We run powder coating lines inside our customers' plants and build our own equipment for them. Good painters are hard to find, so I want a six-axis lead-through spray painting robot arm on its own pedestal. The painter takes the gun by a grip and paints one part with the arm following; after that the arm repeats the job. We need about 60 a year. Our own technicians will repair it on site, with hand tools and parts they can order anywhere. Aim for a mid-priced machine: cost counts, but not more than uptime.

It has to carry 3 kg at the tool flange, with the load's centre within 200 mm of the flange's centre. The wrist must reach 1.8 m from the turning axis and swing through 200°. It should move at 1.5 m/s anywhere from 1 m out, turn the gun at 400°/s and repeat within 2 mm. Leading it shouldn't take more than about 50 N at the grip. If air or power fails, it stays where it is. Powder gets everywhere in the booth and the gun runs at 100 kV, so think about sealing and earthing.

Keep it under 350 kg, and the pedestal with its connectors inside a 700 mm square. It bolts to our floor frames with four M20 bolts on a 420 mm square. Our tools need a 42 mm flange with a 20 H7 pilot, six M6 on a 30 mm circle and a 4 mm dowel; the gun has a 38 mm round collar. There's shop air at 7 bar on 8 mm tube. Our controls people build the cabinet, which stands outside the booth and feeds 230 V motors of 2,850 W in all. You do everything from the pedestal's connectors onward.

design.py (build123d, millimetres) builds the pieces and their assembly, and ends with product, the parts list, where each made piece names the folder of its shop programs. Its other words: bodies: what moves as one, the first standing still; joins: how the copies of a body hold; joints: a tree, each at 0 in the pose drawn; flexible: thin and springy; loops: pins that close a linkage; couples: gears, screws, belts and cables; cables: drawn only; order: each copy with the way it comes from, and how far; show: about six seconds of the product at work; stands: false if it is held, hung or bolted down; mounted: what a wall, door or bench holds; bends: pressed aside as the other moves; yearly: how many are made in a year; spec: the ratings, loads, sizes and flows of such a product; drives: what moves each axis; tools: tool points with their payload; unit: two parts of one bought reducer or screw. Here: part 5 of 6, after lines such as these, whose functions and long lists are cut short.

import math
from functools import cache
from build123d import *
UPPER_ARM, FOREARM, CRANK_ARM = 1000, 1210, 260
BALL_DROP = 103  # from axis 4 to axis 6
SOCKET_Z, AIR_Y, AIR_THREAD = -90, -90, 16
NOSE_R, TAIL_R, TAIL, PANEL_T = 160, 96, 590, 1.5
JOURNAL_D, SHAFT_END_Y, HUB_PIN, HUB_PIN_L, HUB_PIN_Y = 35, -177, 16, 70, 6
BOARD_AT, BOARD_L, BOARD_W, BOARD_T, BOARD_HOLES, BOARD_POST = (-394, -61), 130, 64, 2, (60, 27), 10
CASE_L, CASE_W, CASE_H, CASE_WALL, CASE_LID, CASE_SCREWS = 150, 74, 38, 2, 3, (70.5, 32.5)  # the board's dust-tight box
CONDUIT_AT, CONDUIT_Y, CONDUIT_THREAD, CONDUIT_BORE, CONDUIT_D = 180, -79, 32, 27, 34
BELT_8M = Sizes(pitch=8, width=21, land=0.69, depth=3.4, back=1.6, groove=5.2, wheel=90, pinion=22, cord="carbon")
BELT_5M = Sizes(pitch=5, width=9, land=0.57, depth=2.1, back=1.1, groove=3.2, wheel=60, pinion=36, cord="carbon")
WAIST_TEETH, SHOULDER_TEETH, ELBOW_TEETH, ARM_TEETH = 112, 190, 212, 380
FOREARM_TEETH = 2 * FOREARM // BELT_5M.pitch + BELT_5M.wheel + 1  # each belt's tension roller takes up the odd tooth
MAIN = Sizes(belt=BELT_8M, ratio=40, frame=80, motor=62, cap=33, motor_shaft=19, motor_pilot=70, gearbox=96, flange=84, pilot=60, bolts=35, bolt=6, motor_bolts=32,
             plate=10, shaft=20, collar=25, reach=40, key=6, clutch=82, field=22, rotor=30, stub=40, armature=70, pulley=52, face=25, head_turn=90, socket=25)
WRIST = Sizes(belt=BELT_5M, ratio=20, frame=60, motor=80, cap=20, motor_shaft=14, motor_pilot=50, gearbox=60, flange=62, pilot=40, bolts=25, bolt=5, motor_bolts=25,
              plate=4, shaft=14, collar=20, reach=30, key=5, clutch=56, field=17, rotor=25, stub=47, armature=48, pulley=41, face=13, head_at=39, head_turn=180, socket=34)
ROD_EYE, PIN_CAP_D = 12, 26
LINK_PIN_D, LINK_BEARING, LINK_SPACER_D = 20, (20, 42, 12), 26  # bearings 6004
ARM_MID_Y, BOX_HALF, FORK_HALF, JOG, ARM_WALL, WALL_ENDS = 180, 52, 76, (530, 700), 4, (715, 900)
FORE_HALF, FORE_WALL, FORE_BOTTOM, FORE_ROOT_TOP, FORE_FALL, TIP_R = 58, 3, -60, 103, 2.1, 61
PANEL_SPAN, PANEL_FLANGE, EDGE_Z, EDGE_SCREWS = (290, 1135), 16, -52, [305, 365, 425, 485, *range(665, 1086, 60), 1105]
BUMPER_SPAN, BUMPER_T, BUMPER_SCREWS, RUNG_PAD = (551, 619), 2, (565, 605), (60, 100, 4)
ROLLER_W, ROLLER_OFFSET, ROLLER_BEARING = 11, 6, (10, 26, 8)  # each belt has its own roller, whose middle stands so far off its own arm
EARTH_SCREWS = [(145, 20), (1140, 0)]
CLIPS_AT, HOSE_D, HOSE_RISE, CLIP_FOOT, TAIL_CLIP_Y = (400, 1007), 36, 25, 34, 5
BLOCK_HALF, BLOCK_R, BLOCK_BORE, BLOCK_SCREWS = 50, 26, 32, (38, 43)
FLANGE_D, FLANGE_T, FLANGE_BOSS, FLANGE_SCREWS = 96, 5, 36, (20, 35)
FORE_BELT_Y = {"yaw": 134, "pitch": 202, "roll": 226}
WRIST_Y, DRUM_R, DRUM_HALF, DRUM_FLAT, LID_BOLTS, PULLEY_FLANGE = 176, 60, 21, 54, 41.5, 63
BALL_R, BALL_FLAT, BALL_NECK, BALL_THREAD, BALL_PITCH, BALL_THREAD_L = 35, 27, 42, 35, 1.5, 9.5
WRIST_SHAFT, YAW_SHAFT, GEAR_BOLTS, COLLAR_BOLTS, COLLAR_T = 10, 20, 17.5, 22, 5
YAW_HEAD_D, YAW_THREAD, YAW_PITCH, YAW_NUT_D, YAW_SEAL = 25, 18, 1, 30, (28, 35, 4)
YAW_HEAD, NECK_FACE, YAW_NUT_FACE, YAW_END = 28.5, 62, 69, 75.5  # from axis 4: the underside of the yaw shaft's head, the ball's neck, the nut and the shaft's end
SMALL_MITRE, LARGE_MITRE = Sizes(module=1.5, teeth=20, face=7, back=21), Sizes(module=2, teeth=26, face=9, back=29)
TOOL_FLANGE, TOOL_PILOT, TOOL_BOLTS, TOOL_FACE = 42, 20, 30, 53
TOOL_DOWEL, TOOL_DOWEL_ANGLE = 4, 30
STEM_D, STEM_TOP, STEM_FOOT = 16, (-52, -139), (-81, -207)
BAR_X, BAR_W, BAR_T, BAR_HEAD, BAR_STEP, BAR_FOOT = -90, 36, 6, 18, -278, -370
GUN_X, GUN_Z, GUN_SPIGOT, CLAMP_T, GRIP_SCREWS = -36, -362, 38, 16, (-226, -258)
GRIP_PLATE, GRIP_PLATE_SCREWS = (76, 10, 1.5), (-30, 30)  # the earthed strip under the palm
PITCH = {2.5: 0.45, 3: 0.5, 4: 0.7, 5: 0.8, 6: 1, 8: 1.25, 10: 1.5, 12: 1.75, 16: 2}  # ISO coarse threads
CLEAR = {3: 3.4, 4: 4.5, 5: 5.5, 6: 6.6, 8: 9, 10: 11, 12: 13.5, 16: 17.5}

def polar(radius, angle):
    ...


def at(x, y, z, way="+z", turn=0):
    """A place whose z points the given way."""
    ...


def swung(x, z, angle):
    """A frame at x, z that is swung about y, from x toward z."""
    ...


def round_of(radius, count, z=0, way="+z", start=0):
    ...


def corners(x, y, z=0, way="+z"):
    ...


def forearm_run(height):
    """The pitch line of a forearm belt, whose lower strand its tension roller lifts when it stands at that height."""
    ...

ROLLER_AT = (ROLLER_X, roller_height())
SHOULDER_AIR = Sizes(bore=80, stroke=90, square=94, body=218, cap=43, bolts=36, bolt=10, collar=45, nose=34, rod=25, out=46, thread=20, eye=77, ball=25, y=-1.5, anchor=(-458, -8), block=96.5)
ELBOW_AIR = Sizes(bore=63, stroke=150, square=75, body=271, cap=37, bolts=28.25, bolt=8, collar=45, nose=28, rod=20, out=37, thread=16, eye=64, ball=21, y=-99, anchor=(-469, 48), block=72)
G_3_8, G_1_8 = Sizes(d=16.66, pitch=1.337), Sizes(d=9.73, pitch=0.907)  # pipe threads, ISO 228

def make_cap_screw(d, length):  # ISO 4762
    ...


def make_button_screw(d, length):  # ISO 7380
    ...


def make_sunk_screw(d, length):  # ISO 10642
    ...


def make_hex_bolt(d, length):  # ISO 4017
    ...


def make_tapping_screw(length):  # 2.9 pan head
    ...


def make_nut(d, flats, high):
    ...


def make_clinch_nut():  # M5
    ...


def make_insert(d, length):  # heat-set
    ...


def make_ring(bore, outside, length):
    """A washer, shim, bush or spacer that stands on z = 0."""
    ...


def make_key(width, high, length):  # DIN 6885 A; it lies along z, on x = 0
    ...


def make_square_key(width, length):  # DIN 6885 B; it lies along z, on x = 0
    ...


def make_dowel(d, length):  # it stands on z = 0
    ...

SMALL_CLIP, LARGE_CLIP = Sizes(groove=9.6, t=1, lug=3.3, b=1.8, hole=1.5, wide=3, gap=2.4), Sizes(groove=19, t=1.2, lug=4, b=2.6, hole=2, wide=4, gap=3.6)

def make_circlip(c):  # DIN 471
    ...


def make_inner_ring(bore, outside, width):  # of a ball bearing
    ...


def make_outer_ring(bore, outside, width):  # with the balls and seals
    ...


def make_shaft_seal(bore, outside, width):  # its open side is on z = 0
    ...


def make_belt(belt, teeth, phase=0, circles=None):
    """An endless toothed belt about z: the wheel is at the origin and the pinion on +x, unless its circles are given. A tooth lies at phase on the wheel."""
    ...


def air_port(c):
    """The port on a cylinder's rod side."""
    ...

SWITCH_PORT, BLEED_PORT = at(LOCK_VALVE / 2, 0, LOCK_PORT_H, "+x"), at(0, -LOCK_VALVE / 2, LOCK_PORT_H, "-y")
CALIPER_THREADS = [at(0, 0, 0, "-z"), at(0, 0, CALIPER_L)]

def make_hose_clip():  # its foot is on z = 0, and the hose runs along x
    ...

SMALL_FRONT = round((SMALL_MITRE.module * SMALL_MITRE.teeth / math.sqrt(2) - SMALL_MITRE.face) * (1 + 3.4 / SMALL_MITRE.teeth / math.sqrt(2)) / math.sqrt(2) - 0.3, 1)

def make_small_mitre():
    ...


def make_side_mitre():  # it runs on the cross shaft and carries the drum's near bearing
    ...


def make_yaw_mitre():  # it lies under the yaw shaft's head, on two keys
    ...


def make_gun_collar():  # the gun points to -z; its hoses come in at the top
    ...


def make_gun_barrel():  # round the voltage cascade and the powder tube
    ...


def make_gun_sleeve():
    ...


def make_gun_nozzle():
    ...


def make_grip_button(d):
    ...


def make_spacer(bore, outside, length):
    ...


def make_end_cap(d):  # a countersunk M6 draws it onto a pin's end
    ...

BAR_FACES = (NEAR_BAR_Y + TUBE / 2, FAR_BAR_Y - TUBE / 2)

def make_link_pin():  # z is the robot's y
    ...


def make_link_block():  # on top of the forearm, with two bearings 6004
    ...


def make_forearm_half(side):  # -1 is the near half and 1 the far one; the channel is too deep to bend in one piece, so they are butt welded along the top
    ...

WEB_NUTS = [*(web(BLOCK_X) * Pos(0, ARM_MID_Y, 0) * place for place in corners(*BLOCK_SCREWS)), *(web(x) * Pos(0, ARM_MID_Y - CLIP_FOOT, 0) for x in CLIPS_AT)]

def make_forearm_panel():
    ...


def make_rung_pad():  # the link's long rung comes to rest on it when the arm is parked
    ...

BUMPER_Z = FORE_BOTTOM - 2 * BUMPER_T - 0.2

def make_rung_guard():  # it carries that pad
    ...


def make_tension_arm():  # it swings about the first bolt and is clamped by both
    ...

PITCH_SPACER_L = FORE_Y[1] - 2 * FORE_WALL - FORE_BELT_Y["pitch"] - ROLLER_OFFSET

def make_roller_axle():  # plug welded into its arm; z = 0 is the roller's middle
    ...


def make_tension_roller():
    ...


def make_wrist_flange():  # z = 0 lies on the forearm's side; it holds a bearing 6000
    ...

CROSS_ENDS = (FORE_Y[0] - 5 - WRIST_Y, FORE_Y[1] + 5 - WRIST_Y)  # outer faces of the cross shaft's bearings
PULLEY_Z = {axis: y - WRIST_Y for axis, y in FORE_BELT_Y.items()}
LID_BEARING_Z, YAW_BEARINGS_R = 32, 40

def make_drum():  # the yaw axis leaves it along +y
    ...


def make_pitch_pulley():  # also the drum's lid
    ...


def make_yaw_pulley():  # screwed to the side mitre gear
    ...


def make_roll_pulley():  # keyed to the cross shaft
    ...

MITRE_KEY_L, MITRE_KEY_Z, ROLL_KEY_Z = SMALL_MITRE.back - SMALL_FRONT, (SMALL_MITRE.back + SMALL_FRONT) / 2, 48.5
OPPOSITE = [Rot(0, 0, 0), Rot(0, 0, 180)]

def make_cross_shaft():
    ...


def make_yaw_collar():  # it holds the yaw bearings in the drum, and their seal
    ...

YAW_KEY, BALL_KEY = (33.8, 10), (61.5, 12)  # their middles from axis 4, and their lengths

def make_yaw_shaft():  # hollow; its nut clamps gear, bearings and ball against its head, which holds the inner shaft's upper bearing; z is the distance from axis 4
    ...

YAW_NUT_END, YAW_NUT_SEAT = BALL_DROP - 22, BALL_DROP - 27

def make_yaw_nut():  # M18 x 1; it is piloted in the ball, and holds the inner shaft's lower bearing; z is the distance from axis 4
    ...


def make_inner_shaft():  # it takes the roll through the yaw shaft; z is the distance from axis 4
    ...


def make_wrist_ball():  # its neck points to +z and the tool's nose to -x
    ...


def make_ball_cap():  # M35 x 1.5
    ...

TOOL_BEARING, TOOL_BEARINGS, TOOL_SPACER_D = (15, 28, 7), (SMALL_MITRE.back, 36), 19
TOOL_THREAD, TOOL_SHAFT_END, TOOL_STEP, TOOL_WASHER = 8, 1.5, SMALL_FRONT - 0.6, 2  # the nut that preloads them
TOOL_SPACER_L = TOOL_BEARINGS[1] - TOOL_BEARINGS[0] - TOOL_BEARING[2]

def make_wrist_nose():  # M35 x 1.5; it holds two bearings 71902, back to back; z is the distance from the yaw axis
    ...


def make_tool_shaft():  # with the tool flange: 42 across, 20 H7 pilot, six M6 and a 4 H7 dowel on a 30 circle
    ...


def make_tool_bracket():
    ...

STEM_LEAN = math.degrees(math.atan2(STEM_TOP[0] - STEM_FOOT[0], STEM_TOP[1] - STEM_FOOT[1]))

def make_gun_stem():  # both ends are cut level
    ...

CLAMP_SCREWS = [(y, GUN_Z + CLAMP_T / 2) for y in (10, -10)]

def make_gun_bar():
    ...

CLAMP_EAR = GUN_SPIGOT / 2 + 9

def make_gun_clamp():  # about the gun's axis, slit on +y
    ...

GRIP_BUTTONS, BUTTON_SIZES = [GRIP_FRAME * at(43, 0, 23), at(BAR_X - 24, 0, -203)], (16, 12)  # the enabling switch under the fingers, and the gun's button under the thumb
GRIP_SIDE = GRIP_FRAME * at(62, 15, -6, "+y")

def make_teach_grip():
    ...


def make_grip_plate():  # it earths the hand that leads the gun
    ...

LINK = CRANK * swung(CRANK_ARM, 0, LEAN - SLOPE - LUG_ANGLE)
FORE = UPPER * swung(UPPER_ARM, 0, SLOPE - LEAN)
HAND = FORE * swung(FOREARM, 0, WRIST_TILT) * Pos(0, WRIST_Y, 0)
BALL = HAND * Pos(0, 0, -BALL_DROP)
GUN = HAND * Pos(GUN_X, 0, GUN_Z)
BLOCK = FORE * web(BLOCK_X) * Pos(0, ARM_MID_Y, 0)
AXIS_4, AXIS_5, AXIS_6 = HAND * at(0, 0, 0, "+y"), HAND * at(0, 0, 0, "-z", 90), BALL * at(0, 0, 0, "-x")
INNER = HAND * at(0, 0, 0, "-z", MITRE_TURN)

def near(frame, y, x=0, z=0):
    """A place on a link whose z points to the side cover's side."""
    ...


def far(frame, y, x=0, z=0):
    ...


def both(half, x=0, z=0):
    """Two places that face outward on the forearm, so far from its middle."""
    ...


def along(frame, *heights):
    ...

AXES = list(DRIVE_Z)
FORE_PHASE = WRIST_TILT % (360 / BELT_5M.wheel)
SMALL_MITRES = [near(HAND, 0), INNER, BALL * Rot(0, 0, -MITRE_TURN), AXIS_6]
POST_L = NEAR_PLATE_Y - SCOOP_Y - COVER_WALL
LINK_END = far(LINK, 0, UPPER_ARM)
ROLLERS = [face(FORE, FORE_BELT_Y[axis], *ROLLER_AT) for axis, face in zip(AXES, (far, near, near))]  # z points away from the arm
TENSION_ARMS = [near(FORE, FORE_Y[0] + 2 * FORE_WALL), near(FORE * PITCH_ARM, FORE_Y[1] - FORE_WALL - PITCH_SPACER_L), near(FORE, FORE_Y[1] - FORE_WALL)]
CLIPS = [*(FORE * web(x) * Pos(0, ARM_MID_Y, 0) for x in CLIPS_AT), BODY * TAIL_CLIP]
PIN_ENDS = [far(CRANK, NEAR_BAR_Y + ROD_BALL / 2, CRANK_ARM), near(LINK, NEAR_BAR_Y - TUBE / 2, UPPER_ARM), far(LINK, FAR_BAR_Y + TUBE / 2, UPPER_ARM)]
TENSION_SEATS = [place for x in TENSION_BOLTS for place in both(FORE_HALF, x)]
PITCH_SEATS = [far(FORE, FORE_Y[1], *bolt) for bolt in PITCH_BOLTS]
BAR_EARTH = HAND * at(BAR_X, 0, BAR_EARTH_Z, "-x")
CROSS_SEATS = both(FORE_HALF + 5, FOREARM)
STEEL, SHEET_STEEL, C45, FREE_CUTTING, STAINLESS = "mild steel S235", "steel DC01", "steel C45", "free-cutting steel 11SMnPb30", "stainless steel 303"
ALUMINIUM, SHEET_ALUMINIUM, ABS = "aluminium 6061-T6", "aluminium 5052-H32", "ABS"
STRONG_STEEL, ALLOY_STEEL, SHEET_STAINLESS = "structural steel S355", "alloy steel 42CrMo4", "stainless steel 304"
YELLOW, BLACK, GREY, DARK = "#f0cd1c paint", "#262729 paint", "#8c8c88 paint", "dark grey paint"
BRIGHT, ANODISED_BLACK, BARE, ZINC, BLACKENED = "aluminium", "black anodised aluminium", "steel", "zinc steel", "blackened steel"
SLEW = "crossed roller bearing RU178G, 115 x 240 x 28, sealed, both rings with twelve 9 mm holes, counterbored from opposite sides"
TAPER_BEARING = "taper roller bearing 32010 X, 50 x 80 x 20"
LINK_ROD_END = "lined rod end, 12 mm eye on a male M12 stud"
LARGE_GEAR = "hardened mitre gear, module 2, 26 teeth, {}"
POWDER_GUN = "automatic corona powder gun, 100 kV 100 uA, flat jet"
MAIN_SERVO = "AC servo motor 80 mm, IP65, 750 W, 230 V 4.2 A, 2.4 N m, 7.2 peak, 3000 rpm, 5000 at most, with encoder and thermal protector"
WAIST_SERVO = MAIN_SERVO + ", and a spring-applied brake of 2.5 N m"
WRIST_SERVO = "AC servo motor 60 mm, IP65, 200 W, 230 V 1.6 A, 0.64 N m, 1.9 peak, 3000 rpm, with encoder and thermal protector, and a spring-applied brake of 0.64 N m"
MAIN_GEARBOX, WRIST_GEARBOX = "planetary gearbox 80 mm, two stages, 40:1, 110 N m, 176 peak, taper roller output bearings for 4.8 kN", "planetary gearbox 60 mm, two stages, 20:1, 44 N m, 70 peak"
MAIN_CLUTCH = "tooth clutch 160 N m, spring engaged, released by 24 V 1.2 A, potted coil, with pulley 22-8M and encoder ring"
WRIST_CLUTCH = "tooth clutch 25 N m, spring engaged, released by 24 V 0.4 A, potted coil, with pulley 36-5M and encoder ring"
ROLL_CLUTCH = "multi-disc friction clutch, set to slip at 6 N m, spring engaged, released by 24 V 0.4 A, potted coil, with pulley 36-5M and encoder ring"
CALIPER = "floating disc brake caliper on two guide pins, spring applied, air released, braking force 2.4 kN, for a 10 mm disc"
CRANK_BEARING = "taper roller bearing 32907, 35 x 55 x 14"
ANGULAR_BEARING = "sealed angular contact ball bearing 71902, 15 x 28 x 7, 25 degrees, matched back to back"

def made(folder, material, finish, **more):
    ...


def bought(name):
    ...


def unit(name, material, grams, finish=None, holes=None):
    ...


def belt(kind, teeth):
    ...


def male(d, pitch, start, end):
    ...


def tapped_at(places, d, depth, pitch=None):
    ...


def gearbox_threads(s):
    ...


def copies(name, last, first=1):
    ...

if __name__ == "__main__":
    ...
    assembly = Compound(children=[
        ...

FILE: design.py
        LINK_END * make_link_pin(),  # Link pin-1
        *[place * make_end_cap(PIN_CAP_D) for place in PIN_ENDS],  # Pin cap
        *[place * Pos(0, 0, 5) * make_sunk_screw(6, 16) for place in PIN_ENDS],  # Pin cap screw
        far(LINK, BAR_FACES[0], UPPER_ARM) * make_spacer(LINK_PIN_D + 0.1, LINK_SPACER_D, ARM_MID_Y - BLOCK_HALF - BAR_FACES[0]),  # Near link spacer-1
        far(LINK, ARM_MID_Y - BLOCK_HALF + LINK_BEARING[2], UPPER_ARM) * make_spacer(LINK_PIN_D + 0.1, LINK_SPACER_D, 2 * (BLOCK_HALF - LINK_BEARING[2])),  # Middle link spacer-1
        far(LINK, ARM_MID_Y + BLOCK_HALF, UPPER_ARM) * make_spacer(LINK_PIN_D + 0.1, LINK_SPACER_D, BAR_FACES[1] - ARM_MID_Y - BLOCK_HALF),  # Far link spacer-1
        *[place * make_inner_ring(*LINK_BEARING) for place in along(LINK_END, ARM_MID_Y - BLOCK_HALF, ARM_MID_Y + BLOCK_HALF - LINK_BEARING[2])],  # Link bearing inner
        *[place * make_outer_ring(*LINK_BEARING) for place in along(LINK_END, ARM_MID_Y - BLOCK_HALF, ARM_MID_Y + BLOCK_HALF - LINK_BEARING[2])],  # Link bearing outer
        BLOCK * make_link_block(),  # Link block-1
        *[BLOCK * place * make_cap_screw(5, 16) for place in corners(*BLOCK_SCREWS, 8)],  # Block screw
        # Forearm
        FORE * make_forearm_half(-1),  # Near forearm half-1
        FORE * make_forearm_half(1),  # Far forearm half-1
        *[FORE * place * at(0, 0, -FORE_WALL, "-z") * make_clinch_nut() for place in WEB_NUTS],  # Web nut
        FORE * make_forearm_panel(),  # Forearm panel-1
        *[both(FORE_HALF, x, EDGE_Z)[side] * make_tapping_screw(6.5) for side in (0, 1) for x in EDGE_SCREWS],  # Edge screw
        FORE * make_rung_guard(),  # Rung guard-1
        FORE * Pos(sum(BUMPER_SPAN) / 2, ARM_MID_Y, BUMPER_Z) * make_rung_pad(),  # Rung pad-1
        *[both(FORE_HALF + BUMPER_T, x, EDGE_Z)[side] * make_tapping_screw(9.5) for side in (0, 1) for x in BUMPER_SCREWS],  # Rung guard screw
        *[both(FORE_HALF, *hole)[side] * make_button_screw(4, 8) for side in (0, 1) for hole in EARTH_SCREWS],  # Earth screw
        *[both(FORE_HALF, *hole)[side] * at(0, 0, -FORE_WALL, "-z") * make_nut(4, 7, 3.2) for side in (0, 1) for hole in EARTH_SCREWS],  # Earth nut
        *[near(FORE, FORE_BELT_Y[axis]) * make_belt(BELT_5M, FOREARM_TEETH, FORE_PHASE, forearm_run(ROLLER_AT[1])) for axis in AXES],  # Forearm belt
        *[place * make_tension_arm() for place in TENSION_ARMS],  # Tension arm
        *[place * make_ring(6.4, 12, 1.6) for place in TENSION_SEATS + PITCH_SEATS],  # Tension washer
        *[place * Pos(0, 0, 1.6) * make_hex_bolt(6, 16) for place in TENSION_SEATS],  # Tension bolt
        *[place * Pos(0, 0, 1.6) * make_hex_bolt(6, 40) for place in PITCH_SEATS],  # Long tension bolt
        *[place * at(0, 0, -FORE_WALL, "-z") * make_spacer(CLEAR[6], 16, PITCH_SPACER_L) for place in PITCH_SEATS],  # Tension spacer
        *[place * at(0, 0, -2 * FORE_WALL - spacer, "-z") * make_nut(6, 10, 5.2) for seats, spacer in ((TENSION_SEATS, 0), (PITCH_SEATS, PITCH_SPACER_L)) for place in seats],  # Tension nut
        *[place * make_roller_axle() for place in ROLLERS],  # Roller axle
        *[place * make_tension_roller() for place in ROLLERS],  # Tension roller
        *[place * Pos(0, 0, -ROLLER_BEARING[2] / 2) * make_inner_ring(*ROLLER_BEARING) for place in ROLLERS],  # Roller bearing inner
        *[place * Pos(0, 0, -ROLLER_BEARING[2] / 2) * make_outer_ring(*ROLLER_BEARING) for place in ROLLERS],  # Roller bearing outer
        *[place * Pos(0, 0, ROLLER_BEARING[2] / 2 + 0.05) * make_circlip(SMALL_CLIP) for place in ROLLERS],  # Roller circlip
        *[place * make_hose_clip() for place in CLIPS],  # Hose clip
        *[place * Pos(0, -CLIP_FOOT, 3) * make_button_screw(5, 10) for place in CLIPS],  # Clip screw
        CLIPS[2] * at(0, -CLIP_FOOT, -PANEL_T - 0.12, "-z") * make_nut(5, 8, 4.7),  # Clip nut-1
        *[place * make_wrist_flange() for place in both(FORE_HALF, FOREARM)],  # Wrist flange
        *[side * place * make_button_screw(5, 10) for side in both(FORE_HALF, FOREARM) for place in corners(*FLANGE_SCREWS, FLANGE_T)],  # Flange screw
        *[side * place * make_clinch_nut() for side in both(FORE_HALF, FOREARM) for place in corners(*FLANGE_SCREWS, -FORE_WALL, "-z")],  # Flange nut
        # Wrist, axis 4
        *[place * make_inner_ring(WRIST_SHAFT, 26, 8) for place in both(FORE_HALF - FORE_WALL, FOREARM)],  # Flange bearing inner
        *[place * make_outer_ring(WRIST_SHAFT, 26, 8) for place in both(FORE_HALF - FORE_WALL, FOREARM)],  # Flange bearing outer
        AXIS_4 * make_cross_shaft(),  # Cross shaft-1
        *[place * make_ring(5.3, 15, 1.2) for place in CROSS_SEATS],  # Cross shaft washer
        *[place * Pos(0, 0, 1.2) * make_cap_screw(5, 8) for place in CROSS_SEATS],  # Cross shaft screw
        AXIS_4 * make_drum(),  # Drum-1
        AXIS_4 * make_pitch_pulley(),  # Pitch pulley-1
        *[AXIS_4 * place * make_cap_screw(4, 20) for place in round_of(LID_BOLTS, 6, PULLEY_Z["pitch"] + 7)],  # Lid screw
        AXIS_4 * Pos(0, 0, LID_BEARING_Z) * make_inner_ring(WRIST_SHAFT, 22, 6),  # Lid bearing inner-1
        AXIS_4 * Pos(0, 0, LID_BEARING_Z) * make_outer_ring(WRIST_SHAFT, 22, 6),  # Lid bearing outer-1
        near(HAND, -LARGE_MITRE.back) * make_inner_ring(45, 58, 7),  # Drum bearing inner-1
        near(HAND, -LARGE_MITRE.back) * make_outer_ring(45, 58, 7),  # Drum bearing outer-1
        near(HAND, 0) * make_side_mitre(),  # Side mitre gear-1

        AXIS_4 * make_yaw_pulley(),  # Yaw pulley-1
        *[AXIS_4 * place * make_cap_screw(4, 16) for place in round_of(GEAR_BOLTS, 4, PULLEY_Z["yaw"] - 2, "-z")],  # Yaw pulley screw
        *[place * make_inner_ring(WRIST_SHAFT, 19, 5) for place in along(near(HAND, 0), 22, 31)],  # Gear bearing inner
        *[place * make_outer_ring(WRIST_SHAFT, 19, 5) for place in along(near(HAND, 0), 22, 31)],  # Gear bearing outer
        near(HAND, -27) * make_spacer(WRIST_SHAFT + 0.1, 12.8, 4),  # Gear spacer-1
        near(HAND, -36) * make_spacer(WRIST_SHAFT + 0.1, 12.8, -CROSS_ENDS[0] - 44),  # Cross spacer-1
        AXIS_4 * make_roll_pulley(),  # Roll pulley-1
        *[AXIS_4 * side * Pos(WRIST_SHAFT / 2 - 1.8, 0, ROLL_KEY_Z) * make_key(3, 3, 16) for side in OPPOSITE],  # Roll key
        *[place * make_small_mitre() for place in SMALL_MITRES],  # Small mitre gear
        *[place * side * Pos(WRIST_SHAFT / 2 - 1.8, 0, MITRE_KEY_Z) * make_square_key(3, MITRE_KEY_L) for side in OPPOSITE for place in SMALL_MITRES],  # Mitre key
        *[place * make_ring(WRIST_SHAFT + 0.1, 13, 1) for place in (*along(AXIS_4, -SMALL_MITRE.back - 1, LID_BEARING_Z + 6, CROSS_ENDS[1] - 9), *along(INNER, SMALL_MITRE.back, BALL_DROP - SMALL_MITRE.back - 1))],  # Wrist shim
        *[place * Pos(0, 0, SMALL_FRONT - 1.05) * make_circlip(SMALL_CLIP) for place in SMALL_MITRES[1:3]],  # Mitre circlip
        # Wrist, axis 5
        *[place * make_inner_ring(YAW_SHAFT, 32, 7) for place in along(AXIS_5, YAW_BEARINGS_R, YAW_BEARINGS_R + 7)],  # Yaw bearing inner
        *[place * make_outer_ring(YAW_SHAFT, 32, 7) for place in along(AXIS_5, YAW_BEARINGS_R, YAW_BEARINGS_R + 7)],  # Yaw bearing outer
        HAND * at(0, 0, -DRUM_FLAT, "-z") * make_yaw_collar(),  # Yaw collar-1
        *[HAND * at(x, 0, -DRUM_FLAT - COLLAR_T, "-z") * make_button_screw(4, 12) for x in (COLLAR_BOLTS, -COLLAR_BOLTS)],  # Yaw collar screw
        AXIS_5 * Pos(0, 0, DRUM_FLAT + COLLAR_T - YAW_SEAL[2]) * make_shaft_seal(*YAW_SEAL),  # Yaw seal-1
        AXIS_5 * make_yaw_shaft(),  # Yaw shaft-1
        *[AXIS_5 * side * Pos(YAW_SHAFT / 2 - 2.5, 0, YAW_KEY[0]) * make_key(4, 4, YAW_KEY[1]) for side in OPPOSITE],  # Yaw key
        *[AXIS_5 * side * Pos(YAW_SHAFT / 2 - 2.5, 0, BALL_KEY[0]) * make_key(4, 4, BALL_KEY[1]) for side in OPPOSITE],  # Ball key
        *[place * make_ring(YAW_SHAFT + 0.1, 24, 1) for place in along(AXIS_5, YAW_BEARINGS_R - 1, DRUM_FLAT)],  # Yaw shim
        AXIS_5 * make_yaw_mitre(),  # Yaw mitre gear-1
        BALL * make_wrist_ball(),  # Wrist ball-1
        AXIS_5 * make_yaw_nut(),  # Yaw nut-1
        INNER * make_inner_shaft(),  # Inner shaft-1
        *[place * make_inner_ring(WRIST_SHAFT, 19, 5) for place in along(INNER, SMALL_MITRE.back + 1, BALL_DROP - SMALL_MITRE.back - 6)],  # Inner shaft bearing inner
        *[place * make_outer_ring(WRIST_SHAFT, 19, 5) for place in along(INNER, SMALL_MITRE.back + 1, BALL_DROP - SMALL_MITRE.back - 6)],  # Inner shaft bearing outer
        BALL * at(0, 0, -BALL_FLAT, "-z") * make_ball_cap(),  # Ball cap-1
        # Wrist, axis 6
        AXIS_6 * make_wrist_nose(),  # Wrist nose-1
        *[place * make_inner_ring(*TOOL_BEARING) for place in along(AXIS_6, *TOOL_BEARINGS)],  # Tool bearing inner
        *[place * make_outer_ring(*TOOL_BEARING) for place in along(AXIS_6, *TOOL_BEARINGS)],  # Tool bearing outer
        AXIS_6 * make_tool_shaft(),  # Tool shaft-1
        AXIS_6 * Pos(0, 0, TOOL_BEARINGS[0] + TOOL_BEARING[2]) * make_spacer(TOOL_BEARING[0] + 0.1, TOOL_SPACER_D, TOOL_SPACER_L),  # Tool spacer-1
        AXIS_6 * Pos(0, 0, SMALL_FRONT - TOOL_WASHER) * make_ring(WRIST_SHAFT + 0.1, 14, TOOL_WASHER),  # Tool washer-1
        AXIS_6 * at(0, 0, SMALL_FRONT - TOOL_WASHER, "-z") * make_nut(TOOL_THREAD, 13, 6.8),  # Tool nut-1
        AXIS_6 * Pos(*polar(TOOL_BOLTS / 2, TOOL_DOWEL_ANGLE), TOOL_FACE - 7) * make_dowel(TOOL_DOWEL, 16),  # Tool dowel-1
        # Gun and grip
        HAND * make_tool_bracket(),  # Tool bracket-1
        *[AXIS_6 * place * make_cap_screw(6, 16) for place in round_of(TOOL_BOLTS / 2, 6, TOOL_FACE + 10)],  # Tool screw
        HAND * swung(*STEM_FOOT, -STEM_LEAN) * make_gun_stem(),  # Gun stem-1
        HAND * make_gun_bar(),  # Gun bar-1
        GUN * make_gun_clamp(),  # Gun clamp-1
        *[HAND * at(BAR_X, y, z, "-x") * make_cap_screw(5, 16) for y, z in CLAMP_SCREWS],  # Clamp foot screw
        GUN * at(11, CLAMP_EAR, CLAMP_T / 2, "+x") * make_cap_screw(5, 20),  # Clamp screw-1
        GUN * make_gun_collar(),  # Gun collar-1
        GUN * make_gun_barrel(),  # Gun barrel-1
        GUN * make_gun_sleeve(),  # Gun sleeve-1
        GUN * make_gun_nozzle(),  # Gun nozzle-1
        HAND * make_teach_grip(),  # Teaching grip-1
        *[HAND * at(BAR_X, 0, z, "+x") * make_insert(5, 8) for z in GRIP_SCREWS],  # Grip insert
        *[HAND * at(BAR_X + BAR_HEAD - 6, 0, z, "+x") * make_cap_screw(5, 20) for z in GRIP_SCREWS],  # Grip screw
        HAND * GRIP_BUTTONS[0] * make_grip_button(BUTTON_SIZES[0]),  # Enabling switch-1
        HAND * GRIP_BUTTONS[1] * make_grip_button(BUTTON_SIZES[1]),  # Grip button-1
        HAND * GRIP_SIDE * make_grip_plate(),  # Grip plate-1
        *[HAND * GRIP_SIDE * Pos(x, 0, GRIP_PLATE[2]) * make_tapping_screw(6.5) for x in GRIP_PLATE_SCREWS],  # Grip plate screw
        BAR_EARTH * at(0, 0, -BAR_T, "-z") * make_button_screw(5, 16),  # Holder earth screw-1
        BAR_EARTH * make_ring(5.3, 10, 1),  # Holder earth lug-1
        BAR_EARTH * Pos(0, 0, 1) * make_nut(5, 8, 4.7),  # Holder earth nut-1
    ])

product = {
    "name": "Lead-through spray painting robot",
    "yearly": 60,
    "pieces": {
        "Pedestal floor": made("pedestal_floor", STEEL, BLACK),
        "Pedestal shell": made("pedestal_shell", STEEL, BLACK),
        "Pedestal back": made("pedestal_back", STEEL, BLACK),
        "Pedestal top": made("pedestal_top", STEEL, BLACK),
        "Connector door": made("connector_door", STEEL, BLACK),
        "Door screw": bought("ISO7380 M4x10"),
        "Motor socket": unit("keyed circular flange socket MIL-DTL-5015, shell 36, insert 36-7, 40 poles of 13 A and 7 of 23 A, 500 V", "aluminium", 190, DARK),
        "Panel socket": unit("keyed circular flange socket MIL-DTL-5015, shell 28, insert 28-21, 37 poles, 13 A", "aluminium", 120, DARK),
        "Socket screw": bought("ISO4762 M4x10"),
        "Panel socket screw": bought("ISO4762 M3x10"),
        "Air inlet": unit("push-in bulkhead union with non-return valve, for 8 mm tube, M16 x 1.5, 10 bar", "brass", 45, "nickel", male(AIR_THREAD, 1.5, 0, -14)),
        "Air inlet nut": bought("ISO4035 M16x1.5"),
        "Air tank": unit("air reservoir 5 l, 16 bar, with feet, drain and safety valve", "steel", 3600, "blue paint"),
        "Tank screw": bought("ISO4762 M8x12"),
        "Earth lug": unit("toothed ring terminal M6, for 4 mm2", "copper", 0.9, "nickel"),
        "Earth stud": bought("ISO4762 M6x8"),
        "Base disc": made("base_disc", STEEL, GREY),
        "Base screw": bought("ISO4762 M12x35"),
        "Waist bearing outer": unit(SLEW, "steel", 3700),
        "Waist bearing inner": unit(SLEW, "steel", 3100),
        "Waist bearing screw": bought("ISO4762 M8x30"),
        "Waist sleeve": made("waist_sleeve", ALUMINIUM, BRIGHT),
        "Main wheel": made("main_wheel", ALUMINIUM, BRIGHT),
        "Hub dowel": bought("ISO2338 10x24"),
        "Waist belt": belt(BELT_8M, WAIST_TEETH),
        "Turntable": made("turntable", STEEL, YELLOW),
        "Turntable screw": bought("ISO4762 M8x60"),
        "Stop peg": made("stop_peg", C45, BLACKENED),
        "Peg screw": bought("ISO10642 M12x35"),
        "Buffer screw": bought("ISO10642 M12x35"),
        "Waist buffer": unit("elastomer spring sleeve 60 x 40, 90 Shore A, stretched onto a 30 mm pin", "rubber", 105, "black rubber") | {"flexible": True},
        "Neck": made("neck", STEEL, YELLOW),
        "Near foot cover": made("near_foot_cover", ABS, YELLOW),
        "Far foot cover": made("far_foot_cover", ABS, YELLOW),
        "Dome screw": bought("ISO7380 M5x12"),
        "Collar screw": bought("ISO7380 M5x12"),
        "Slide plate": made("slide_plate", STEEL, ZINC),
        "Jack screw": bought("ISO4026 M6x12"),
        "Waist servo": unit(WAIST_SERVO, "aluminium", 2600, "black paint"),
        "Waist servo rotor": unit(WAIST_SERVO, "steel", 700),
        "Main servo": unit(MAIN_SERVO, "aluminium", 2000, "black paint"),
        "Main servo rotor": unit(MAIN_SERVO, "steel", 600),
        "Main servo screw": bought("ISO4762 M5x20"),
        "Main gearbox": unit(MAIN_GEARBOX, "steel", 1700, holes=gearbox_threads(MAIN)),
        "Main gearbox sun": unit(MAIN_GEARBOX, "steel", 150),
        "Main gearbox carrier": unit(MAIN_GEARBOX, "steel", 950, holes=tapped_at([Pos(0, 0, MAIN.reach)], MAIN.bolt, 16)),
        "Main gearbox screw": bought("ISO4762 M6x25"),
        "Main clutch field": unit(MAIN_CLUTCH, "steel", 700, ZINC),
        "Main clutch rotor": unit(MAIN_CLUTCH, "steel", 500),
        "Main clutch pulley": unit(MAIN_CLUTCH, "steel", 450),
        "Main encoder ring": unit(MAIN_CLUTCH, "steel", 40, BLACKENED),
        "Main shaft washer": unit("shaft end washer 6.6 x 25 x 2.5", "steel", 9),
        "Main shaft screw": bought("ISO4762 M6x16"),
        "Main encoder head": unit("absolute multi-turn magnetic encoder head, IP67, RS-485, 5 V 60 mA, side mounted", "aluminium", 5, DARK),
        "Main encoder screw": bought("ISO4762 M3x16"),
        "Pinion bearing inner": bought("BEARING 6203"),
        "Pinion bearing outer": bought("BEARING 6203"),
        "Pinion bridge": made("pinion_bridge", C45, BLACKENED),
        "Bridge screw": bought("ISO4762 M10x50"),
        "Slide washer": bought("ISO7089 M8"),
        "Waist slide screw": bought("ISO4762 M8x20"),
        "Shoulder slide screw": bought("ISO4762 M8x40"),
        "Elbow slide screw": bought("ISO4762 M8x50"),
        "Shoulder slide spacer": made("shoulder_slide_spacer", FREE_CUTTING, ZINC),
        "Elbow slide spacer": made("elbow_slide_spacer", FREE_CUTTING, ZINC),
        "Shoulder belt": belt(BELT_8M, SHOULDER_TEETH),
        "Elbow belt": belt(BELT_8M, ELBOW_TEETH),
        "Near plate": made("near_plate", STEEL, YELLOW),
        "Far plate": made("far_plate", STEEL, YELLOW),
        "Frame tie": made("frame_tie", STEEL, YELLOW),
        "Tail cheek": made("tail_cheek", STEEL, YELLOW),
        "Stop block": made("stop_block", STEEL, YELLOW),
        "Bearing boss": made("bearing_boss", STEEL, YELLOW),
        "Shoulder bearing cup": unit(TAPER_BEARING, "steel", 130),
        "Shoulder bearing cone": unit(TAPER_BEARING, "steel", 250),
        "Shoulder seal": unit("rotary shaft seal 60 x 80 x 8, type A, nbr", "rubber", 35, "black rubber"),
        "Inboard seal": unit("low-drag rotary shaft seal 50 x 58 x 4, type G, nbr", "rubber", 5, "black rubber"),
        "Shoulder shaft": made("shoulder_shaft", C45, BARE),
        "Shoulder key": unit("parallel key DIN 6885 A 14 x 9 x 70", "steel", 66),
        "Arm hub": made("arm_hub", C45, BLACKENED),
        "Shoulder wheel screw": bought("ISO4762 M8x35"),
        "Far sleeve": made("far_sleeve", C45, BARE),
        "Near sleeve": made("near_sleeve", C45, BARE),
        "Disc hub": made("disc_hub", STRONG_STEEL, BLACKENED),
        "Hub pin": unit("full-length grooved pin 16 x 70, steel, ISO 8740", "steel", 110),
        "Brake disc": made("brake_disc", C45, BLACKENED),
        "Disc screw": bought("ISO10642 M8x20"),
        "Brake caliper": unit(CALIPER, "cast iron", 1370, DARK),
        "Caliper pin": unit(CALIPER, "steel", 65, holes=tapped_at(CALIPER_THREADS, 8, 18)),
        "Caliper screw": bought("ISO4762 M8x25"),
        "Caliper carrier": made("caliper_carrier", STEEL, BLACKENED),
        "Caliper end screw": bought("ISO4762 M8x25"),
        "Carrier screw": bought("ISO4762 M10x110"),
        "Stop lever": made("stop_lever", STRONG_STEEL, BLACKENED),
        "Lever pad": made("lever_pad", STRONG_STEEL, BLACKENED),
        "Shoulder buffer": unit("polyurethane block buffer 45 x 28 x 40, 92 Shore A, with a moulded-in steel bush for M6", "rubber", 62, "black rubber"),
        "Shoulder buffer screw": bought("ISO4762 M6x25"),
        "Arm stop": made("arm_stop", C45, BLACKENED),
        "Arm stop screw": bought("ISO10642 M10x20"),
        "Arm stop buffer": unit("elastomer spring sleeve 32 x 40, 90 Shore A, stretched onto a 20 mm pin", "rubber", 24, "black rubber") | {"flexible": True},
        "Crank hub": made("crank_hub", STEEL, BLACK),
        "Crank": made("crank", C45, BLACK),
        "Crank bearing inner": unit(CRANK_BEARING, "steel", 80),
        "Crank bearing outer": unit(CRANK_BEARING, "steel", 40),
        "Crank spacer": made("crank_spacer", FREE_CUTTING, BARE),
        "Crank seal": unit("low-drag rotary shaft seal 45 x 55 x 4, type G, nbr", "rubber", 5, "black rubber"),
        "Seal collar": made("seal_collar", C45, BARE),
        "Shoulder nut": unit("self-locking slotted nut KM 7, M35 x 1.5", "steel", 60, holes=[{"male": False, "d": JOURNAL_D, "pitch": 1.5, "from": [0, 0, 0], "to": [0, 0, 8]}]),
        "Elbow wheel screw": bought("ISO4762 M8x40"),
        "Crank pin": made("crank_pin", C45, ZINC),
        "Crank cap": made("crank_cap", FREE_CUTTING, ZINC),
        "Crank screw": bought("ISO4762 M16x40"),  # class 12.9
        "Shoulder cylinder": unit("air cylinder ISO 15552, bore 80, stroke 90, low friction, 10 bar", "aluminium", 2450, holes=tapped_at(corners(SHOULDER_AIR.bolts, SHOULDER_AIR.bolts, 0, "-z"), SHOULDER_AIR.bolt, 18) + tapped_at([air_port(SHOULDER_AIR)], G_3_8.d, 11, G_3_8.pitch)),
        "Shoulder piston rod": unit("air cylinder ISO 15552, bore 80, stroke 90, low friction, 10 bar", "steel", 840, holes=male(SHOULDER_AIR.thread, 1.5, SHOULDER_AIR.body + SHOULDER_AIR.out, SHOULDER_AIR.body + SHOULDER_AIR.out + 2 * SHOULDER_AIR.thread)),
        "Shoulder rod nut": bought("ISO4035 M20x1.5"),
        "Shoulder rod end": unit("rod end M20 x 1.5, female, bore 20", "steel", 350, holes=tapped_at([at(0, 0, -SHOULDER_AIR.eye, "-z")], SHOULDER_AIR.thread, 1.75 * SHOULDER_AIR.thread, 1.5)),
        "Shoulder rod ball": unit("rod end M20 x 1.5, female, bore 20", "steel", 87),
        "Shoulder pivot block": made("shoulder_pivot_block", ALUMINIUM, BRIGHT),
        "Shoulder block screw": bought("ISO4762 M10x35"),
        "Elbow cylinder": unit("air cylinder ISO 15552, bore 63, stroke 150, low friction, 10 bar", "aluminium", 1800, holes=tapped_at(corners(ELBOW_AIR.bolts, ELBOW_AIR.bolts, 0, "-z"), ELBOW_AIR.bolt, 18) + tapped_at([air_port(ELBOW_AIR)], G_3_8.d, 11, G_3_8.pitch)),
        "Elbow piston rod": unit("air cylinder ISO 15552, bore 63, stroke 150, low friction, 10 bar", "steel", 600, holes=male(ELBOW_AIR.thread, 1.5, ELBOW_AIR.body + ELBOW_AIR.out, ELBOW_AIR.body + ELBOW_AIR.out + 2 * ELBOW_AIR.thread)),
        "Elbow rod nut": bought("ISO4035 M16x1.5"),
        "Elbow rod end": unit("rod end M16 x 1.5, female, bore 16", "steel", 200, holes=tapped_at([at(0, 0, -ELBOW_AIR.eye, "-z")], ELBOW_AIR.thread, 1.75 * ELBOW_AIR.thread, 1.5)),
        "Elbow rod ball": unit("rod end M16 x 1.5, female, bore 16", "steel", 50),
        "Elbow pivot block": made("elbow_pivot_block", ALUMINIUM, BRIGHT),
        "Elbow block screw": bought("ISO4762 M8x35"),
        "Shoulder stud": made("shoulder_stud", C45, BLACKENED),
        "Elbow stud": made("elbow_stud", C45, BLACKENED),
        "Stud washer": unit("large washer ISO 7093 M8", "steel", 6),
        "Stud screw": bought("ISO4762 M8x12"),
        "Pivot bush": unit("wrapped composite bush 20 x 23 x 15", "bronze", 12),
        "Shoulder pivot": made("shoulder_pivot", C45, BARE),
        "Elbow pivot": made("elbow_pivot", C45, BARE),
        "Stud foot screw": bought("ISO10642 M10x20"),
        "Pivot circlip": unit("shaft circlip DIN 471 20 x 1.2, groove 19 x 1.3", "spring steel", 2, BLACKENED),
        "Lock valve": unit("pilot-operated non-return valve G3/8, with two G1/8 ports on the cylinder's side, 10 bar", "aluminium", 50, holes=male(G_3_8.d, G_3_8.pitch, 0, -9) + tapped_at([SWITCH_PORT, BLEED_PORT], G_1_8.d, 9, G_1_8.pitch)),
        "Pressure switch": unit("adjustable pressure switch G1/8, 1 to 10 bar, opens on falling pressure, IP65, 24 V 2 A", "brass", 60, holes=male(G_1_8.d, G_1_8.pitch, 0, -7)),
        "Bleed valve": unit("hand bleed valve G1/8, with a captive needle and a silencer, 10 bar", "brass", 22, holes=male(G_1_8.d, G_1_8.pitch, 0, -7)),
        "Air regulator": unit("relieving precision air regulator G1/8, 0.1 to 8 bar, manifold type (the supply passes through), with gauge, locking knob and foot", "aluminium", 190),
        "Brake valve": unit("3/2 solenoid valve G1/8, normally closed, IP65, 24 V DC 2.5 W", "aluminium", 120, DARK),
        "Air set screw": bought("ISO4762 M4x12"),
        "Board post": unit("hexagon standoff M3 x 10, male and female", "brass", 2, holes=male(3, 0.5, 0, -8) + tapped_at([Pos(0, 0, BOARD_POST)], 3, 7.5)),
        "Junction board": made("junction_board", "FR4", "green plastic"),
        "Board screw": bought("ISO4762 M3x8"),
        "Board box": unit("die-cast enclosure 150 x 74 x 38, IP66", "aluminium", 160, DARK, holes=tapped_at(corners(*CASE_SCREWS, CASE_H), 4, 12)),
        "Board box lid": unit("enclosure lid 150 x 74, IP66, with gasket and ten cable grommets", "aluminium", 90, DARK),
        "Box lid screw": bought("ISO4762 M4x12"),
        "Nose panel": made("nose_panel", SHEET_STEEL, YELLOW),
        "Slot brush": unit("flexible strip brush, 24 mm antistatic bristles on a rubber back, 370 long", "rubber", 30, "black rubber") | {"flexible": True},
        "Tail panel": made("tail_panel", SHEET_STEEL, YELLOW),
        "Panel screw": bought("ISO7380 M5x10"),
        "Lip seal": made("lip_seal", "rubber NBR", "black rubber", flexible=True),
        "Lip screw": bought("ISO4762 M5x12"),
        "Lip nut": bought("ISO4032 M5"),
        "Cover post": unit("hexagon standoff M5 x 45, male and female", "steel", 19, holes=male(5, 0.8, 0, -8) + tapped_at([Pos(0, 0, POST_L)], 5, 12.5)),
        "Side cover": made("side_cover", ABS, YELLOW),
        "Cover seal": unit("self-adhesive closed-cell foam strip 3 x 3", "foam", 2, "black rubber") | {"flexible": True},
        "Cover screw": bought("ISO4762 M5x12"),
        "Belt guard": made("belt_guard", ABS, YELLOW),
        "Wheel guard": made("wheel_guard", ABS, YELLOW),
        "Guard screw": bought("ISO7380 M4x10"),
        "Conduit gland": unit("swivelling conduit fitting M32 x 1.5 with strain relief, bore 27", "PA6", 35, "black plastic", male(CONDUIT_THREAD, 1.5, 0, -11)),
        "Gland nut": unit("gland lock nut M32 x 1.5", "brass", 11, "nickel", [{"male": False, "d": CONDUIT_THREAD, "pitch": 1.5, "from": [0, 0, 0], "to": [0, 0, 4]}]),
        "Arm near plate": made("arm_near_plate", SHEET_ALUMINIUM, BLACK),
        "Arm far plate": made("arm_far_plate", SHEET_ALUMINIUM, BLACK),
        "Arm front wall": made("arm_front_wall", SHEET_ALUMINIUM, BLACK),
        "Arm rear wall": made("arm_rear_wall", SHEET_ALUMINIUM, BLACK),
        "Arm rib": made("arm_rib", SHEET_ALUMINIUM, BLACK),
        "Link buffer": unit("conical rubber buffer 45 x 28, one stud M8 x 10", "rubber", 60, "black rubber", male(8, 1.25, 0, -10)),
        "Link buffer nut": bought("ISO4035 M8"),
        "Arm doubler": made("arm_doubler", SHEET_ALUMINIUM, BLACK),
        "Arm screw": bought("ISO4762 M8x25"),
        "Yaw bracket": made("yaw_bracket", SHEET_ALUMINIUM, BRIGHT),
        "Pitch bracket": made("pitch_bracket", SHEET_ALUMINIUM, BRIGHT),
        "Roll bracket": made("roll_bracket", SHEET_ALUMINIUM, BRIGHT),
        "Wrist servo": unit(WRIST_SERVO, "aluminium", 1050, "black paint"),
        "Wrist servo rotor": unit(WRIST_SERVO, "steel", 260),
        "Wrist servo screw": bought("ISO4762 M4x20"),
        "Wrist gearbox": unit(WRIST_GEARBOX, "steel", 650, holes=gearbox_threads(WRIST)),
        "Wrist gearbox sun": unit(WRIST_GEARBOX, "steel", 70),
        "Wrist gearbox carrier": unit(WRIST_GEARBOX, "steel", 330, holes=tapped_at([Pos(0, 0, WRIST.reach)], WRIST.bolt, 16)),
        "Wrist gearbox screw": bought("ISO4762 M5x20"),
        "Wrist clutch field": unit(WRIST_CLUTCH, "steel", 250, ZINC),
        "Roll clutch field": unit(ROLL_CLUTCH, "steel", 250, ZINC),
        "Wrist clutch rotor": unit(WRIST_CLUTCH, "steel", 200),
        "Roll clutch rotor": unit(ROLL_CLUTCH, "steel", 200),
        "Wrist clutch pulley": unit(WRIST_CLUTCH, "steel", 220),
        "Roll clutch pulley": unit(ROLL_CLUTCH, "steel", 220),
        "Wrist encoder ring": unit(WRIST_CLUTCH, "steel", 25, BLACKENED),
        "Roll encoder ring": unit(ROLL_CLUTCH, "steel", 25, BLACKENED),
        "Wrist shaft washer": unit("shaft end washer 5.5 x 20 x 2.5", "steel", 6),
        "Wrist shaft screw": bought("ISO4762 M5x16"),
        "Wrist encoder head": unit("absolute multi-turn magnetic encoder head, IP67, RS-485, 5 V 60 mA, on a foot 33 high", "aluminium", 20, DARK),
        "Wrist encoder screw": bought("ISO4762 M3x8"),
        "Bracket nut": bought("CLINCH M5"),
        "Bracket washer": bought("ISO7089 M5"),
        "Bracket screw": bought("ISO4762 M5x12"),
        "Yaw arm belt": belt(BELT_5M, ARM_TEETH),
        "Pitch arm belt": belt(BELT_5M, ARM_TEETH),
        "Roll arm belt": belt(BELT_5M, ARM_TEETH),
        "Cable bush": unit("snap-in cable bush for a 40 mm hole", "PA6", 4, "black plastic"),
        "Motor hood": made("motor_hood", ABS, YELLOW),
        "Hood screw": bought("ISO7380 M4x8"),
        "Elbow shaft": made("elbow_shaft", C45, BARE),
        "Elbow cap": made("elbow_cap", STAINLESS, "stainless steel"),
        "Fork shim": unit("shim ring 20 x 26 x 2", "steel", 3.4),
        "Elbow cap screw": bought("ISO10642 M8x35"),
        "Elbow housing": made("elbow_housing", ALUMINIUM, BRIGHT),
        "Housing screw": bought("ISO4762 M5x12"),
        "Housing nut": bought("CLINCH M5"),
        "Elbow bearing inner": bought("BEARING 6004"),
        "Elbow bearing outer": bought("BEARING 6004"),
        "Idler": made("idler", ALUMINIUM, BRIGHT),
        "Idler bearing inner": unit("double-row angular contact ball bearing 3004-2RS, 20 x 42 x 16", "steel", 35),
        "Idler bearing outer": unit("double-row angular contact ball bearing 3004-2RS, 20 x 42 x 16", "steel", 60),
        "Outer idler spacer": made("outer_idler_spacer", ALUMINIUM, BRIGHT),
        "Long idler spacer": made("long_idler_spacer", ALUMINIUM, BRIGHT),
        "Short idler spacer": made("short_idler_spacer", ALUMINIUM, BRIGHT),
        "Near bar": made("near_bar", STEEL, YELLOW),
        "Far bar": made("far_bar", STEEL, YELLOW),
        "Link brace": made("link_brace", STEEL, YELLOW),
        "Long rung": made("long_rung", STEEL, YELLOW),
        "Short rung": made("short_rung", STEEL, YELLOW),
        "Link plug": made("link_plug", STEEL, YELLOW),
        "Link eye": made("link_eye", STEEL, YELLOW),
        "Link rod end": unit(LINK_ROD_END, "steel", 75, holes=male(12, 1.75, -21, -54)),
        "Link rod ball": unit(LINK_ROD_END, "steel", 20),
        "Link nut": bought("ISO4035 M12"),
        "Link pin": made("link_pin", ALLOY_STEEL, BARE),
        "Pin cap": made("pin_cap", STAINLESS, "stainless steel"),
        "Pin cap screw": bought("ISO10642 M6x16"),
        "Near link spacer": made("near_link_spacer", ALUMINIUM, BRIGHT),
        "Middle link spacer": made("middle_link_spacer", ALUMINIUM, BRIGHT),
        "Far link spacer": made("far_link_spacer", ALUMINIUM, BRIGHT),
        "Link bearing inner": bought("BEARING 6004"),
        "Link bearing outer": bought("BEARING 6004"),
        "Link block": made("link_block", ALUMINIUM, BLACK),
        "Block screw": bought("ISO4762 M5x16"),
        "Near forearm half": made("near_forearm_half", SHEET_ALUMINIUM, YELLOW),
        "Far forearm half": made("far_forearm_half", SHEET_ALUMINIUM, YELLOW),
        "Web nut": bought("CLINCH M5"),
        "Forearm panel": made("forearm_panel", SHEET_ALUMINIUM, YELLOW),
        "Edge screw": bought("TAPPING 2.9x6.5"),
        "Rung guard": made("rung_guard", SHEET_ALUMINIUM, BLACK),
        "Rung pad": made("rung_pad", "rubber NBR", "black rubber"),
        "Rung guard screw": bought("TAPPING 2.9x9.5"),
        "Earth screw": bought("ISO7380 M4x8"),
        "Earth nut": bought("ISO4032 M4"),
        "Forearm belt": belt(BELT_5M, FOREARM_TEETH),
        "Tension arm": made("tension_arm", STEEL, ZINC),
        "Tension washer": bought("ISO7089 M6"),
        "Tension bolt": bought("ISO4017 M6x16"),
        "Long tension bolt": bought("ISO4017 M6x40"),
        "Tension spacer": made("tension_spacer", ALUMINIUM, BRIGHT),
        "Tension nut": bought("ISO4032 M6"),
        "Roller axle": made("roller_axle", STEEL, ZINC),
        "Tension roller": made("tension_roller", ALUMINIUM, BRIGHT),
        "Roller bearing inner": bought("BEARING 6000"),
        "Roller bearing outer": bought("BEARING 6000"),
        "Roller circlip": unit("shaft circlip DIN 471 10 x 1, groove 9.6 x 1.1", "spring steel", 0.43, BLACKENED),
        "Hose clip": unit("conduit clip for 36 mm, with screw foot", "PA6", 14, "black plastic"),
        "Clip screw": bought("ISO7380 M5x10"),
        "Clip nut": bought("ISO4032 M5"),
        "Wrist flange": made("wrist_flange", ALUMINIUM, BRIGHT),
        "Flange screw": bought("ISO7380 M5x10"),
        "Flange nut": bought("CLINCH M5"),
        "Flange bearing inner": bought("BEARING 6000"),
        "Flange bearing outer": bought("BEARING 6000"),
        "Cross shaft": made("cross_shaft", ALLOY_STEEL, BARE),
        "Cross shaft washer": unit("large washer ISO 7093 M5", "steel", 1.5),
        "Cross shaft screw": bought("ISO4762 M5x8"),
        "Drum": made("drum", ALUMINIUM, BRIGHT),
        "Pitch pulley": made("pitch_pulley", ALUMINIUM, ANODISED_BLACK),
        "Lid screw": bought("ISO4762 M4x20"),
        "Lid bearing inner": bought("BEARING 6900"),
        "Lid bearing outer": bought("BEARING 6900"),
        "Drum bearing inner": unit("deep groove ball bearing 6809-2RS, 45 x 58 x 7", "steel", 16),
        "Drum bearing outer": unit("deep groove ball bearing 6809-2RS, 45 x 58 x 7", "steel", 24),
        "Side mitre gear": unit(LARGE_GEAR.format("stepped for two bearings 6800, four M4"), "steel", 190, holes=tapped_at(round_of(GEAR_BOLTS, 4, 36), 4, 9)),
        "Yaw pulley": made("yaw_pulley", ALUMINIUM, ANODISED_BLACK),
        "Yaw pulley screw": bought("ISO4762 M4x16"),
        "Gear bearing inner": bought("BEARING 6800"),
        "Gear bearing outer": bought("BEARING 6800"),
        "Gear spacer": made("gear_spacer", FREE_CUTTING, BARE),
        "Cross spacer": made("cross_spacer", FREE_CUTTING, BARE),
        "Roll pulley": made("roll_pulley", ALUMINIUM, ANODISED_BLACK),
        "Roll key": unit("parallel key DIN 6885 A 3 x 3 x 16", "steel", 1),
        "Small mitre gear": unit("hardened mitre gear, module 1.5, 20 teeth, bore 10 with two keyways", "steel", 26),
        "Mitre key": unit("parallel key DIN 6885 B 3 x 3 x 10", "steel", 0.7),
        "Wrist shim": unit("shim ring 10 x 13 x 1", "steel", 0.4),
        "Mitre circlip": unit("shaft circlip DIN 471 10 x 1, groove 9.6 x 1.1", "spring steel", 0.43, BLACKENED),
        "Yaw bearing inner": unit("angular contact ball bearing 71804, 20 x 32 x 7, matched back to back", "steel", 8),
        "Yaw bearing outer": unit("angular contact ball bearing 71804, 20 x 32 x 7, matched back to back", "steel", 10),
        "Yaw collar": made("yaw_collar", SHEET_ALUMINIUM, BRIGHT),
        "Yaw collar screw": bought("ISO7380 M4x12"),
        "Yaw shaft": made("yaw_shaft", ALLOY_STEEL, BARE, threads=male(YAW_THREAD, YAW_PITCH, YAW_NUT_FACE, YAW_END)),
        "Yaw nut": made("yaw_nut", C45, BLACKENED, threads=tapped_at([at(0, 0, YAW_NUT_FACE, "-z")], YAW_THREAD, YAW_NUT_SEAT - YAW_NUT_FACE, YAW_PITCH)),
        "Yaw seal": unit("low-drag rotary shaft seal 28 x 35 x 4, type G, nbr", "rubber", 3, "black rubber"),
        "Yaw key": unit("parallel key DIN 6885 A 4 x 4 x 10", "steel", 1.2),
        "Ball key": unit("parallel key DIN 6885 A 4 x 4 x 12", "steel", 1.4),
        "Yaw shim": unit("shim ring 20 x 24 x 1", "steel", 1),
        "Yaw mitre gear": unit(LARGE_GEAR.format("bore 20 with two keyways"), "steel", 130),
        "Wrist ball": made("wrist_ball", ALUMINIUM, "chrome", threads=tapped_at([at(-BALL_FLAT, 0, 0, "-x"), at(0, 0, -BALL_FLAT, "-z")], BALL_THREAD, BALL_THREAD_L, BALL_PITCH)),
        "Inner shaft": made("inner_shaft", ALLOY_STEEL, BARE),
        "Inner shaft bearing inner": bought("BEARING 6800"),
        "Inner shaft bearing outer": bought("BEARING 6800"),
        "Ball cap": made("ball_cap", ALUMINIUM, "chrome", threads=male(BALL_THREAD, BALL_PITCH, 0, -BALL_THREAD_L)),
        "Wrist nose": made("wrist_nose", ALUMINIUM, "chrome", threads=male(BALL_THREAD, BALL_PITCH, BALL_FLAT, BALL_FLAT - BALL_THREAD_L)),
        "Tool bearing inner": unit(ANGULAR_BEARING, "steel", 6),
        "Tool bearing outer": unit(ANGULAR_BEARING, "steel", 10),
        "Tool shaft": made("tool_shaft", ALLOY_STEEL, "nickel", threads=male(TOOL_THREAD, PITCH[TOOL_THREAD], TOOL_SHAFT_END, TOOL_STEP - 1.6 * PITCH[TOOL_THREAD])),
        "Tool spacer": made("tool_spacer", FREE_CUTTING, BARE),
        "Tool washer": unit("shim ring 10 x 14 x 2", "steel", 1.2),
        "Tool nut": bought("ISO4032 M8"),
        "Tool dowel": bought("ISO2338 4x16"),
        "Tool bracket": made("tool_bracket", ALUMINIUM, BLACK),
        "Tool screw": bought("ISO4762 M6x16"),
        "Gun stem": made("gun_stem", ALUMINIUM, BLACK),
        "Gun bar": made("gun_bar", ALUMINIUM, BLACK),
        "Gun clamp": made("gun_clamp", ALUMINIUM, BRIGHT),
        "Clamp foot screw": bought("ISO4762 M5x16"),
        "Clamp screw": bought("ISO4762 M5x20"),
        "Gun collar": unit(POWDER_GUN, "aluminium", 110),
        "Gun barrel": unit(POWDER_GUN, "POM", 470, "#1c35a8 plastic"),
        "Gun sleeve": unit(POWDER_GUN, "POM", 70, "#e8d23c plastic"),
        "Gun nozzle": unit(POWDER_GUN, "PTFE", 20, "white plastic"),
        "Teaching grip": made("teaching_grip", "PA12", "black plastic"),
        "Grip insert": bought("INSERT M5x8"),
        "Grip screw": bought("ISO4762 M5x20"),
        "Grip button": unit("sealed push button, 12 mm, momentary, 24 V 0.4 A", "PA6", 6, "black plastic"),
        "Enabling switch": unit("three-position enabling switch, 16 mm, two channels, IP65, 24 V 1 A", "PA6", 9, "black plastic"),
        "Grip plate": made("grip_plate", SHEET_STAINLESS, "stainless steel"),
        "Grip plate screw": bought("TAPPING 2.9x6.5"),
        "Holder earth screw": bought("ISO7380 M5x16"),
        "Holder earth lug": unit("toothed ring terminal M5, for two wires of 1.5 mm2", "copper", 0.6, "nickel"),
        "Holder earth nut": bought("ISO4032 M5"),
    },
    "bodies": {
        "base": ["Pedestal floor-1"],
        "body": ["Earth lug-2", "Earth stud-2", "Waist bearing inner-1", "Waist sleeve-1", "Main wheel-1", "Turntable-1", *copies("Turntable screw", 12), "Stop peg-1", "Peg screw-1", "Neck-1",
            "Near foot cover-1", "Far foot cover-1", *copies("Dome screw", 6), *copies("Collar screw", 4), *copies("Slide plate", 3, 2), *copies("Main servo", 2),
            *copies("Main servo screw", 12, 5), *copies("Main gearbox", 3, 2), *copies("Main gearbox screw", 12, 5), *copies("Main clutch field", 3, 2), *copies("Main encoder head", 3, 2),
            *copies("Main encoder screw", 6, 3), *copies("Slide washer", 12, 5), *copies("Shoulder slide screw", 4), *copies("Elbow slide screw", 4), *copies("Shoulder slide spacer", 4),
            *copies("Elbow slide spacer", 4), "Shoulder belt-1", "Elbow belt-1", "Near plate-1", "Far plate-1", *copies("Frame tie", 4), *copies("Bearing boss", 2),
            *copies("Shoulder bearing cup", 2), *copies("Shoulder seal", 2), *copies("Brake caliper", 2), *copies("Caliper screw", 4), "Shoulder pivot-1", "Elbow pivot-1", "Stud foot screw-3",
            *copies("Pivot circlip", 2), *copies("Air regulator", 2), "Brake valve-1", *copies("Air set screw", 6), *copies("Board post", 4), "Junction board-1", *copies("Board screw", 4),
            "Nose panel-1", "Tail panel-1", *copies("Panel screw", 6), "Lip seal-1", *copies("Lip screw", 3), *copies("Lip nut", 3), *copies("Cover post", 6), "Side cover-1",
            *copies("Cover screw", 6), "Belt guard-1", "Wheel guard-1", *copies("Guard screw", 9), "Conduit gland-1", "Gland nut-1", "Hose clip-3", "Clip screw-3", "Clip nut-1",
            "Hub dowel-1", "Waist buffer-1", *copies("Jack screw", 6, 3), *copies("Pinion bearing inner", 3, 2), *copies("Pinion bridge", 3, 2), *copies("Bridge screw", 6, 3), *copies("Caliper pin", 4),
            *copies("Arm stop", 2), *copies("Arm stop screw", 2), *copies("Arm stop buffer", 2), "Board box-1", "Board box lid-1", *copies("Box lid screw", 4), "Slot brush-1", "Cover seal-1",
            *copies("Tail cheek", 2), *copies("Stop block", 2), *copies("Shoulder buffer", 2), *copies("Shoulder buffer screw", 2), *copies("Inboard seal", 2), "Caliper carrier-1",
            *copies("Caliper end screw", 2), *copies("Carrier screw", 2)],

        "upper arm": ["Earth lug-3", "Earth stud-3", "Main wheel-2", *copies("Shoulder bearing cone", 2), "Shoulder shaft-1", "Shoulder key-1", "Arm hub-1", *copies("Hub dowel", 3, 2),
            *copies("Shoulder wheel screw", 12), "Far sleeve-1", "Near sleeve-1", "Disc hub-1", "Hub pin-1", "Brake disc-1", *copies("Disc screw", 6), *copies("Crank bearing inner", 2),
            "Stop lever-1", "Lever pad-1", "Crank spacer-1", "Seal collar-1", "Shoulder nut-1", "Shoulder rod ball-1", "Shoulder stud-1", "Stud washer-1", "Stud screw-1", "Stud foot screw-1", "Conduit gland-2", "Gland nut-2",
            "Arm near plate-1", "Arm far plate-1", "Arm front wall-1", "Arm rear wall-1", "Arm doubler-1", *copies("Arm screw", 12), "Yaw bracket-1", "Pitch bracket-1", "Roll bracket-1",
            *copies("Wrist servo", 3), *copies("Wrist servo screw", 12), *copies("Wrist gearbox", 3), *copies("Wrist gearbox screw", 12), *copies("Wrist clutch field", 2), "Roll clutch field-1",
            *copies("Wrist encoder head", 3), *copies("Wrist encoder screw", 6), *copies("Bracket nut", 12), *copies("Bracket washer", 12), *copies("Bracket screw", 12), "Yaw arm belt-1",
            "Pitch arm belt-1", "Roll arm belt-1", "Cable bush-1", "Motor hood-1", *copies("Hood screw", 6), "Elbow shaft-1", *copies("Elbow cap", 2), *copies("Elbow cap screw", 2),
            *copies("Elbow bearing inner", 2), *copies("Idler bearing inner", 3), *copies("Outer idler spacer", 2), "Long idler spacer-1", "Short idler spacer-1",
            *copies("Fork shim", 2), "Arm rib-1", "Link buffer-1", "Link buffer nut-1"],
        "crank": ["Main wheel-3", "Hub dowel-4", "Brake disc-2", "Crank hub-1", "Crank-1", *copies("Crank bearing outer", 2), *copies("Crank seal", 2), *copies("Elbow wheel screw", 6), "Crank pin-1", "Crank cap-1", "Crank screw-1",
            "Elbow rod ball-1", "Elbow stud-1", "Stud washer-2", "Stud screw-2", "Stud foot screw-2", "Link rod ball-1", "Pin cap-1", "Pin cap screw-1"],
        "waist rotor": ["Waist servo rotor-1", "Main gearbox sun-1"],
        "shoulder rotor": ["Main servo rotor-1", "Main gearbox sun-2"],
        "elbow rotor": ["Main servo rotor-2", "Main gearbox sun-3"],
        "waist pinion": ["Main gearbox carrier-1", "Main clutch rotor-1", "Main clutch pulley-1", "Main encoder ring-1", "Main shaft washer-1", "Main shaft screw-1", "Pinion bearing outer-1"],
        "shoulder pinion": ["Main gearbox carrier-2", "Main clutch rotor-2", "Main clutch pulley-2", "Main encoder ring-2", "Main shaft washer-2", "Main shaft screw-2", "Pinion bearing outer-2"],
        "elbow pinion": ["Main gearbox carrier-3", "Main clutch rotor-3", "Main clutch pulley-3", "Main encoder ring-3", "Main shaft washer-3", "Main shaft screw-3", "Pinion bearing outer-3"],
        "shoulder barrel": ["Shoulder cylinder-1", "Shoulder pivot block-1", *copies("Shoulder block screw", 4), *copies("Pivot bush", 2), "Lock valve-1", "Pressure switch-1", "Bleed valve-1"],
        "shoulder rod": ["Shoulder piston rod-1", "Shoulder rod nut-1", "Shoulder rod end-1"],
        "elbow barrel": ["Elbow cylinder-1", "Elbow pivot block-1", *copies("Elbow block screw", 4), *copies("Pivot bush", 4, 3), "Lock valve-2", "Pressure switch-2", "Bleed valve-2"],
        "elbow rod": ["Elbow piston rod-1", "Elbow rod nut-1", "Elbow rod end-1"],
        "yaw rotor": ["Wrist servo rotor-1", "Wrist gearbox sun-1"],
        "pitch rotor": ["Wrist servo rotor-2", "Wrist gearbox sun-2"],
        "roll rotor": ["Wrist servo rotor-3", "Wrist gearbox sun-3"],
        "yaw pinion": ["Wrist gearbox carrier-1", "Wrist clutch rotor-1", "Wrist clutch pulley-1", "Wrist encoder ring-1", "Wrist shaft washer-1", "Wrist shaft screw-1"],
        "pitch pinion": ["Wrist gearbox carrier-2", "Wrist clutch rotor-2", "Wrist clutch pulley-2", "Wrist encoder ring-2", "Wrist shaft washer-2", "Wrist shaft screw-2"],
        "roll pinion": ["Wrist gearbox carrier-3", "Roll clutch rotor-1", "Roll clutch pulley-1", "Roll encoder ring-1", "Wrist shaft washer-3", "Wrist shaft screw-3"],
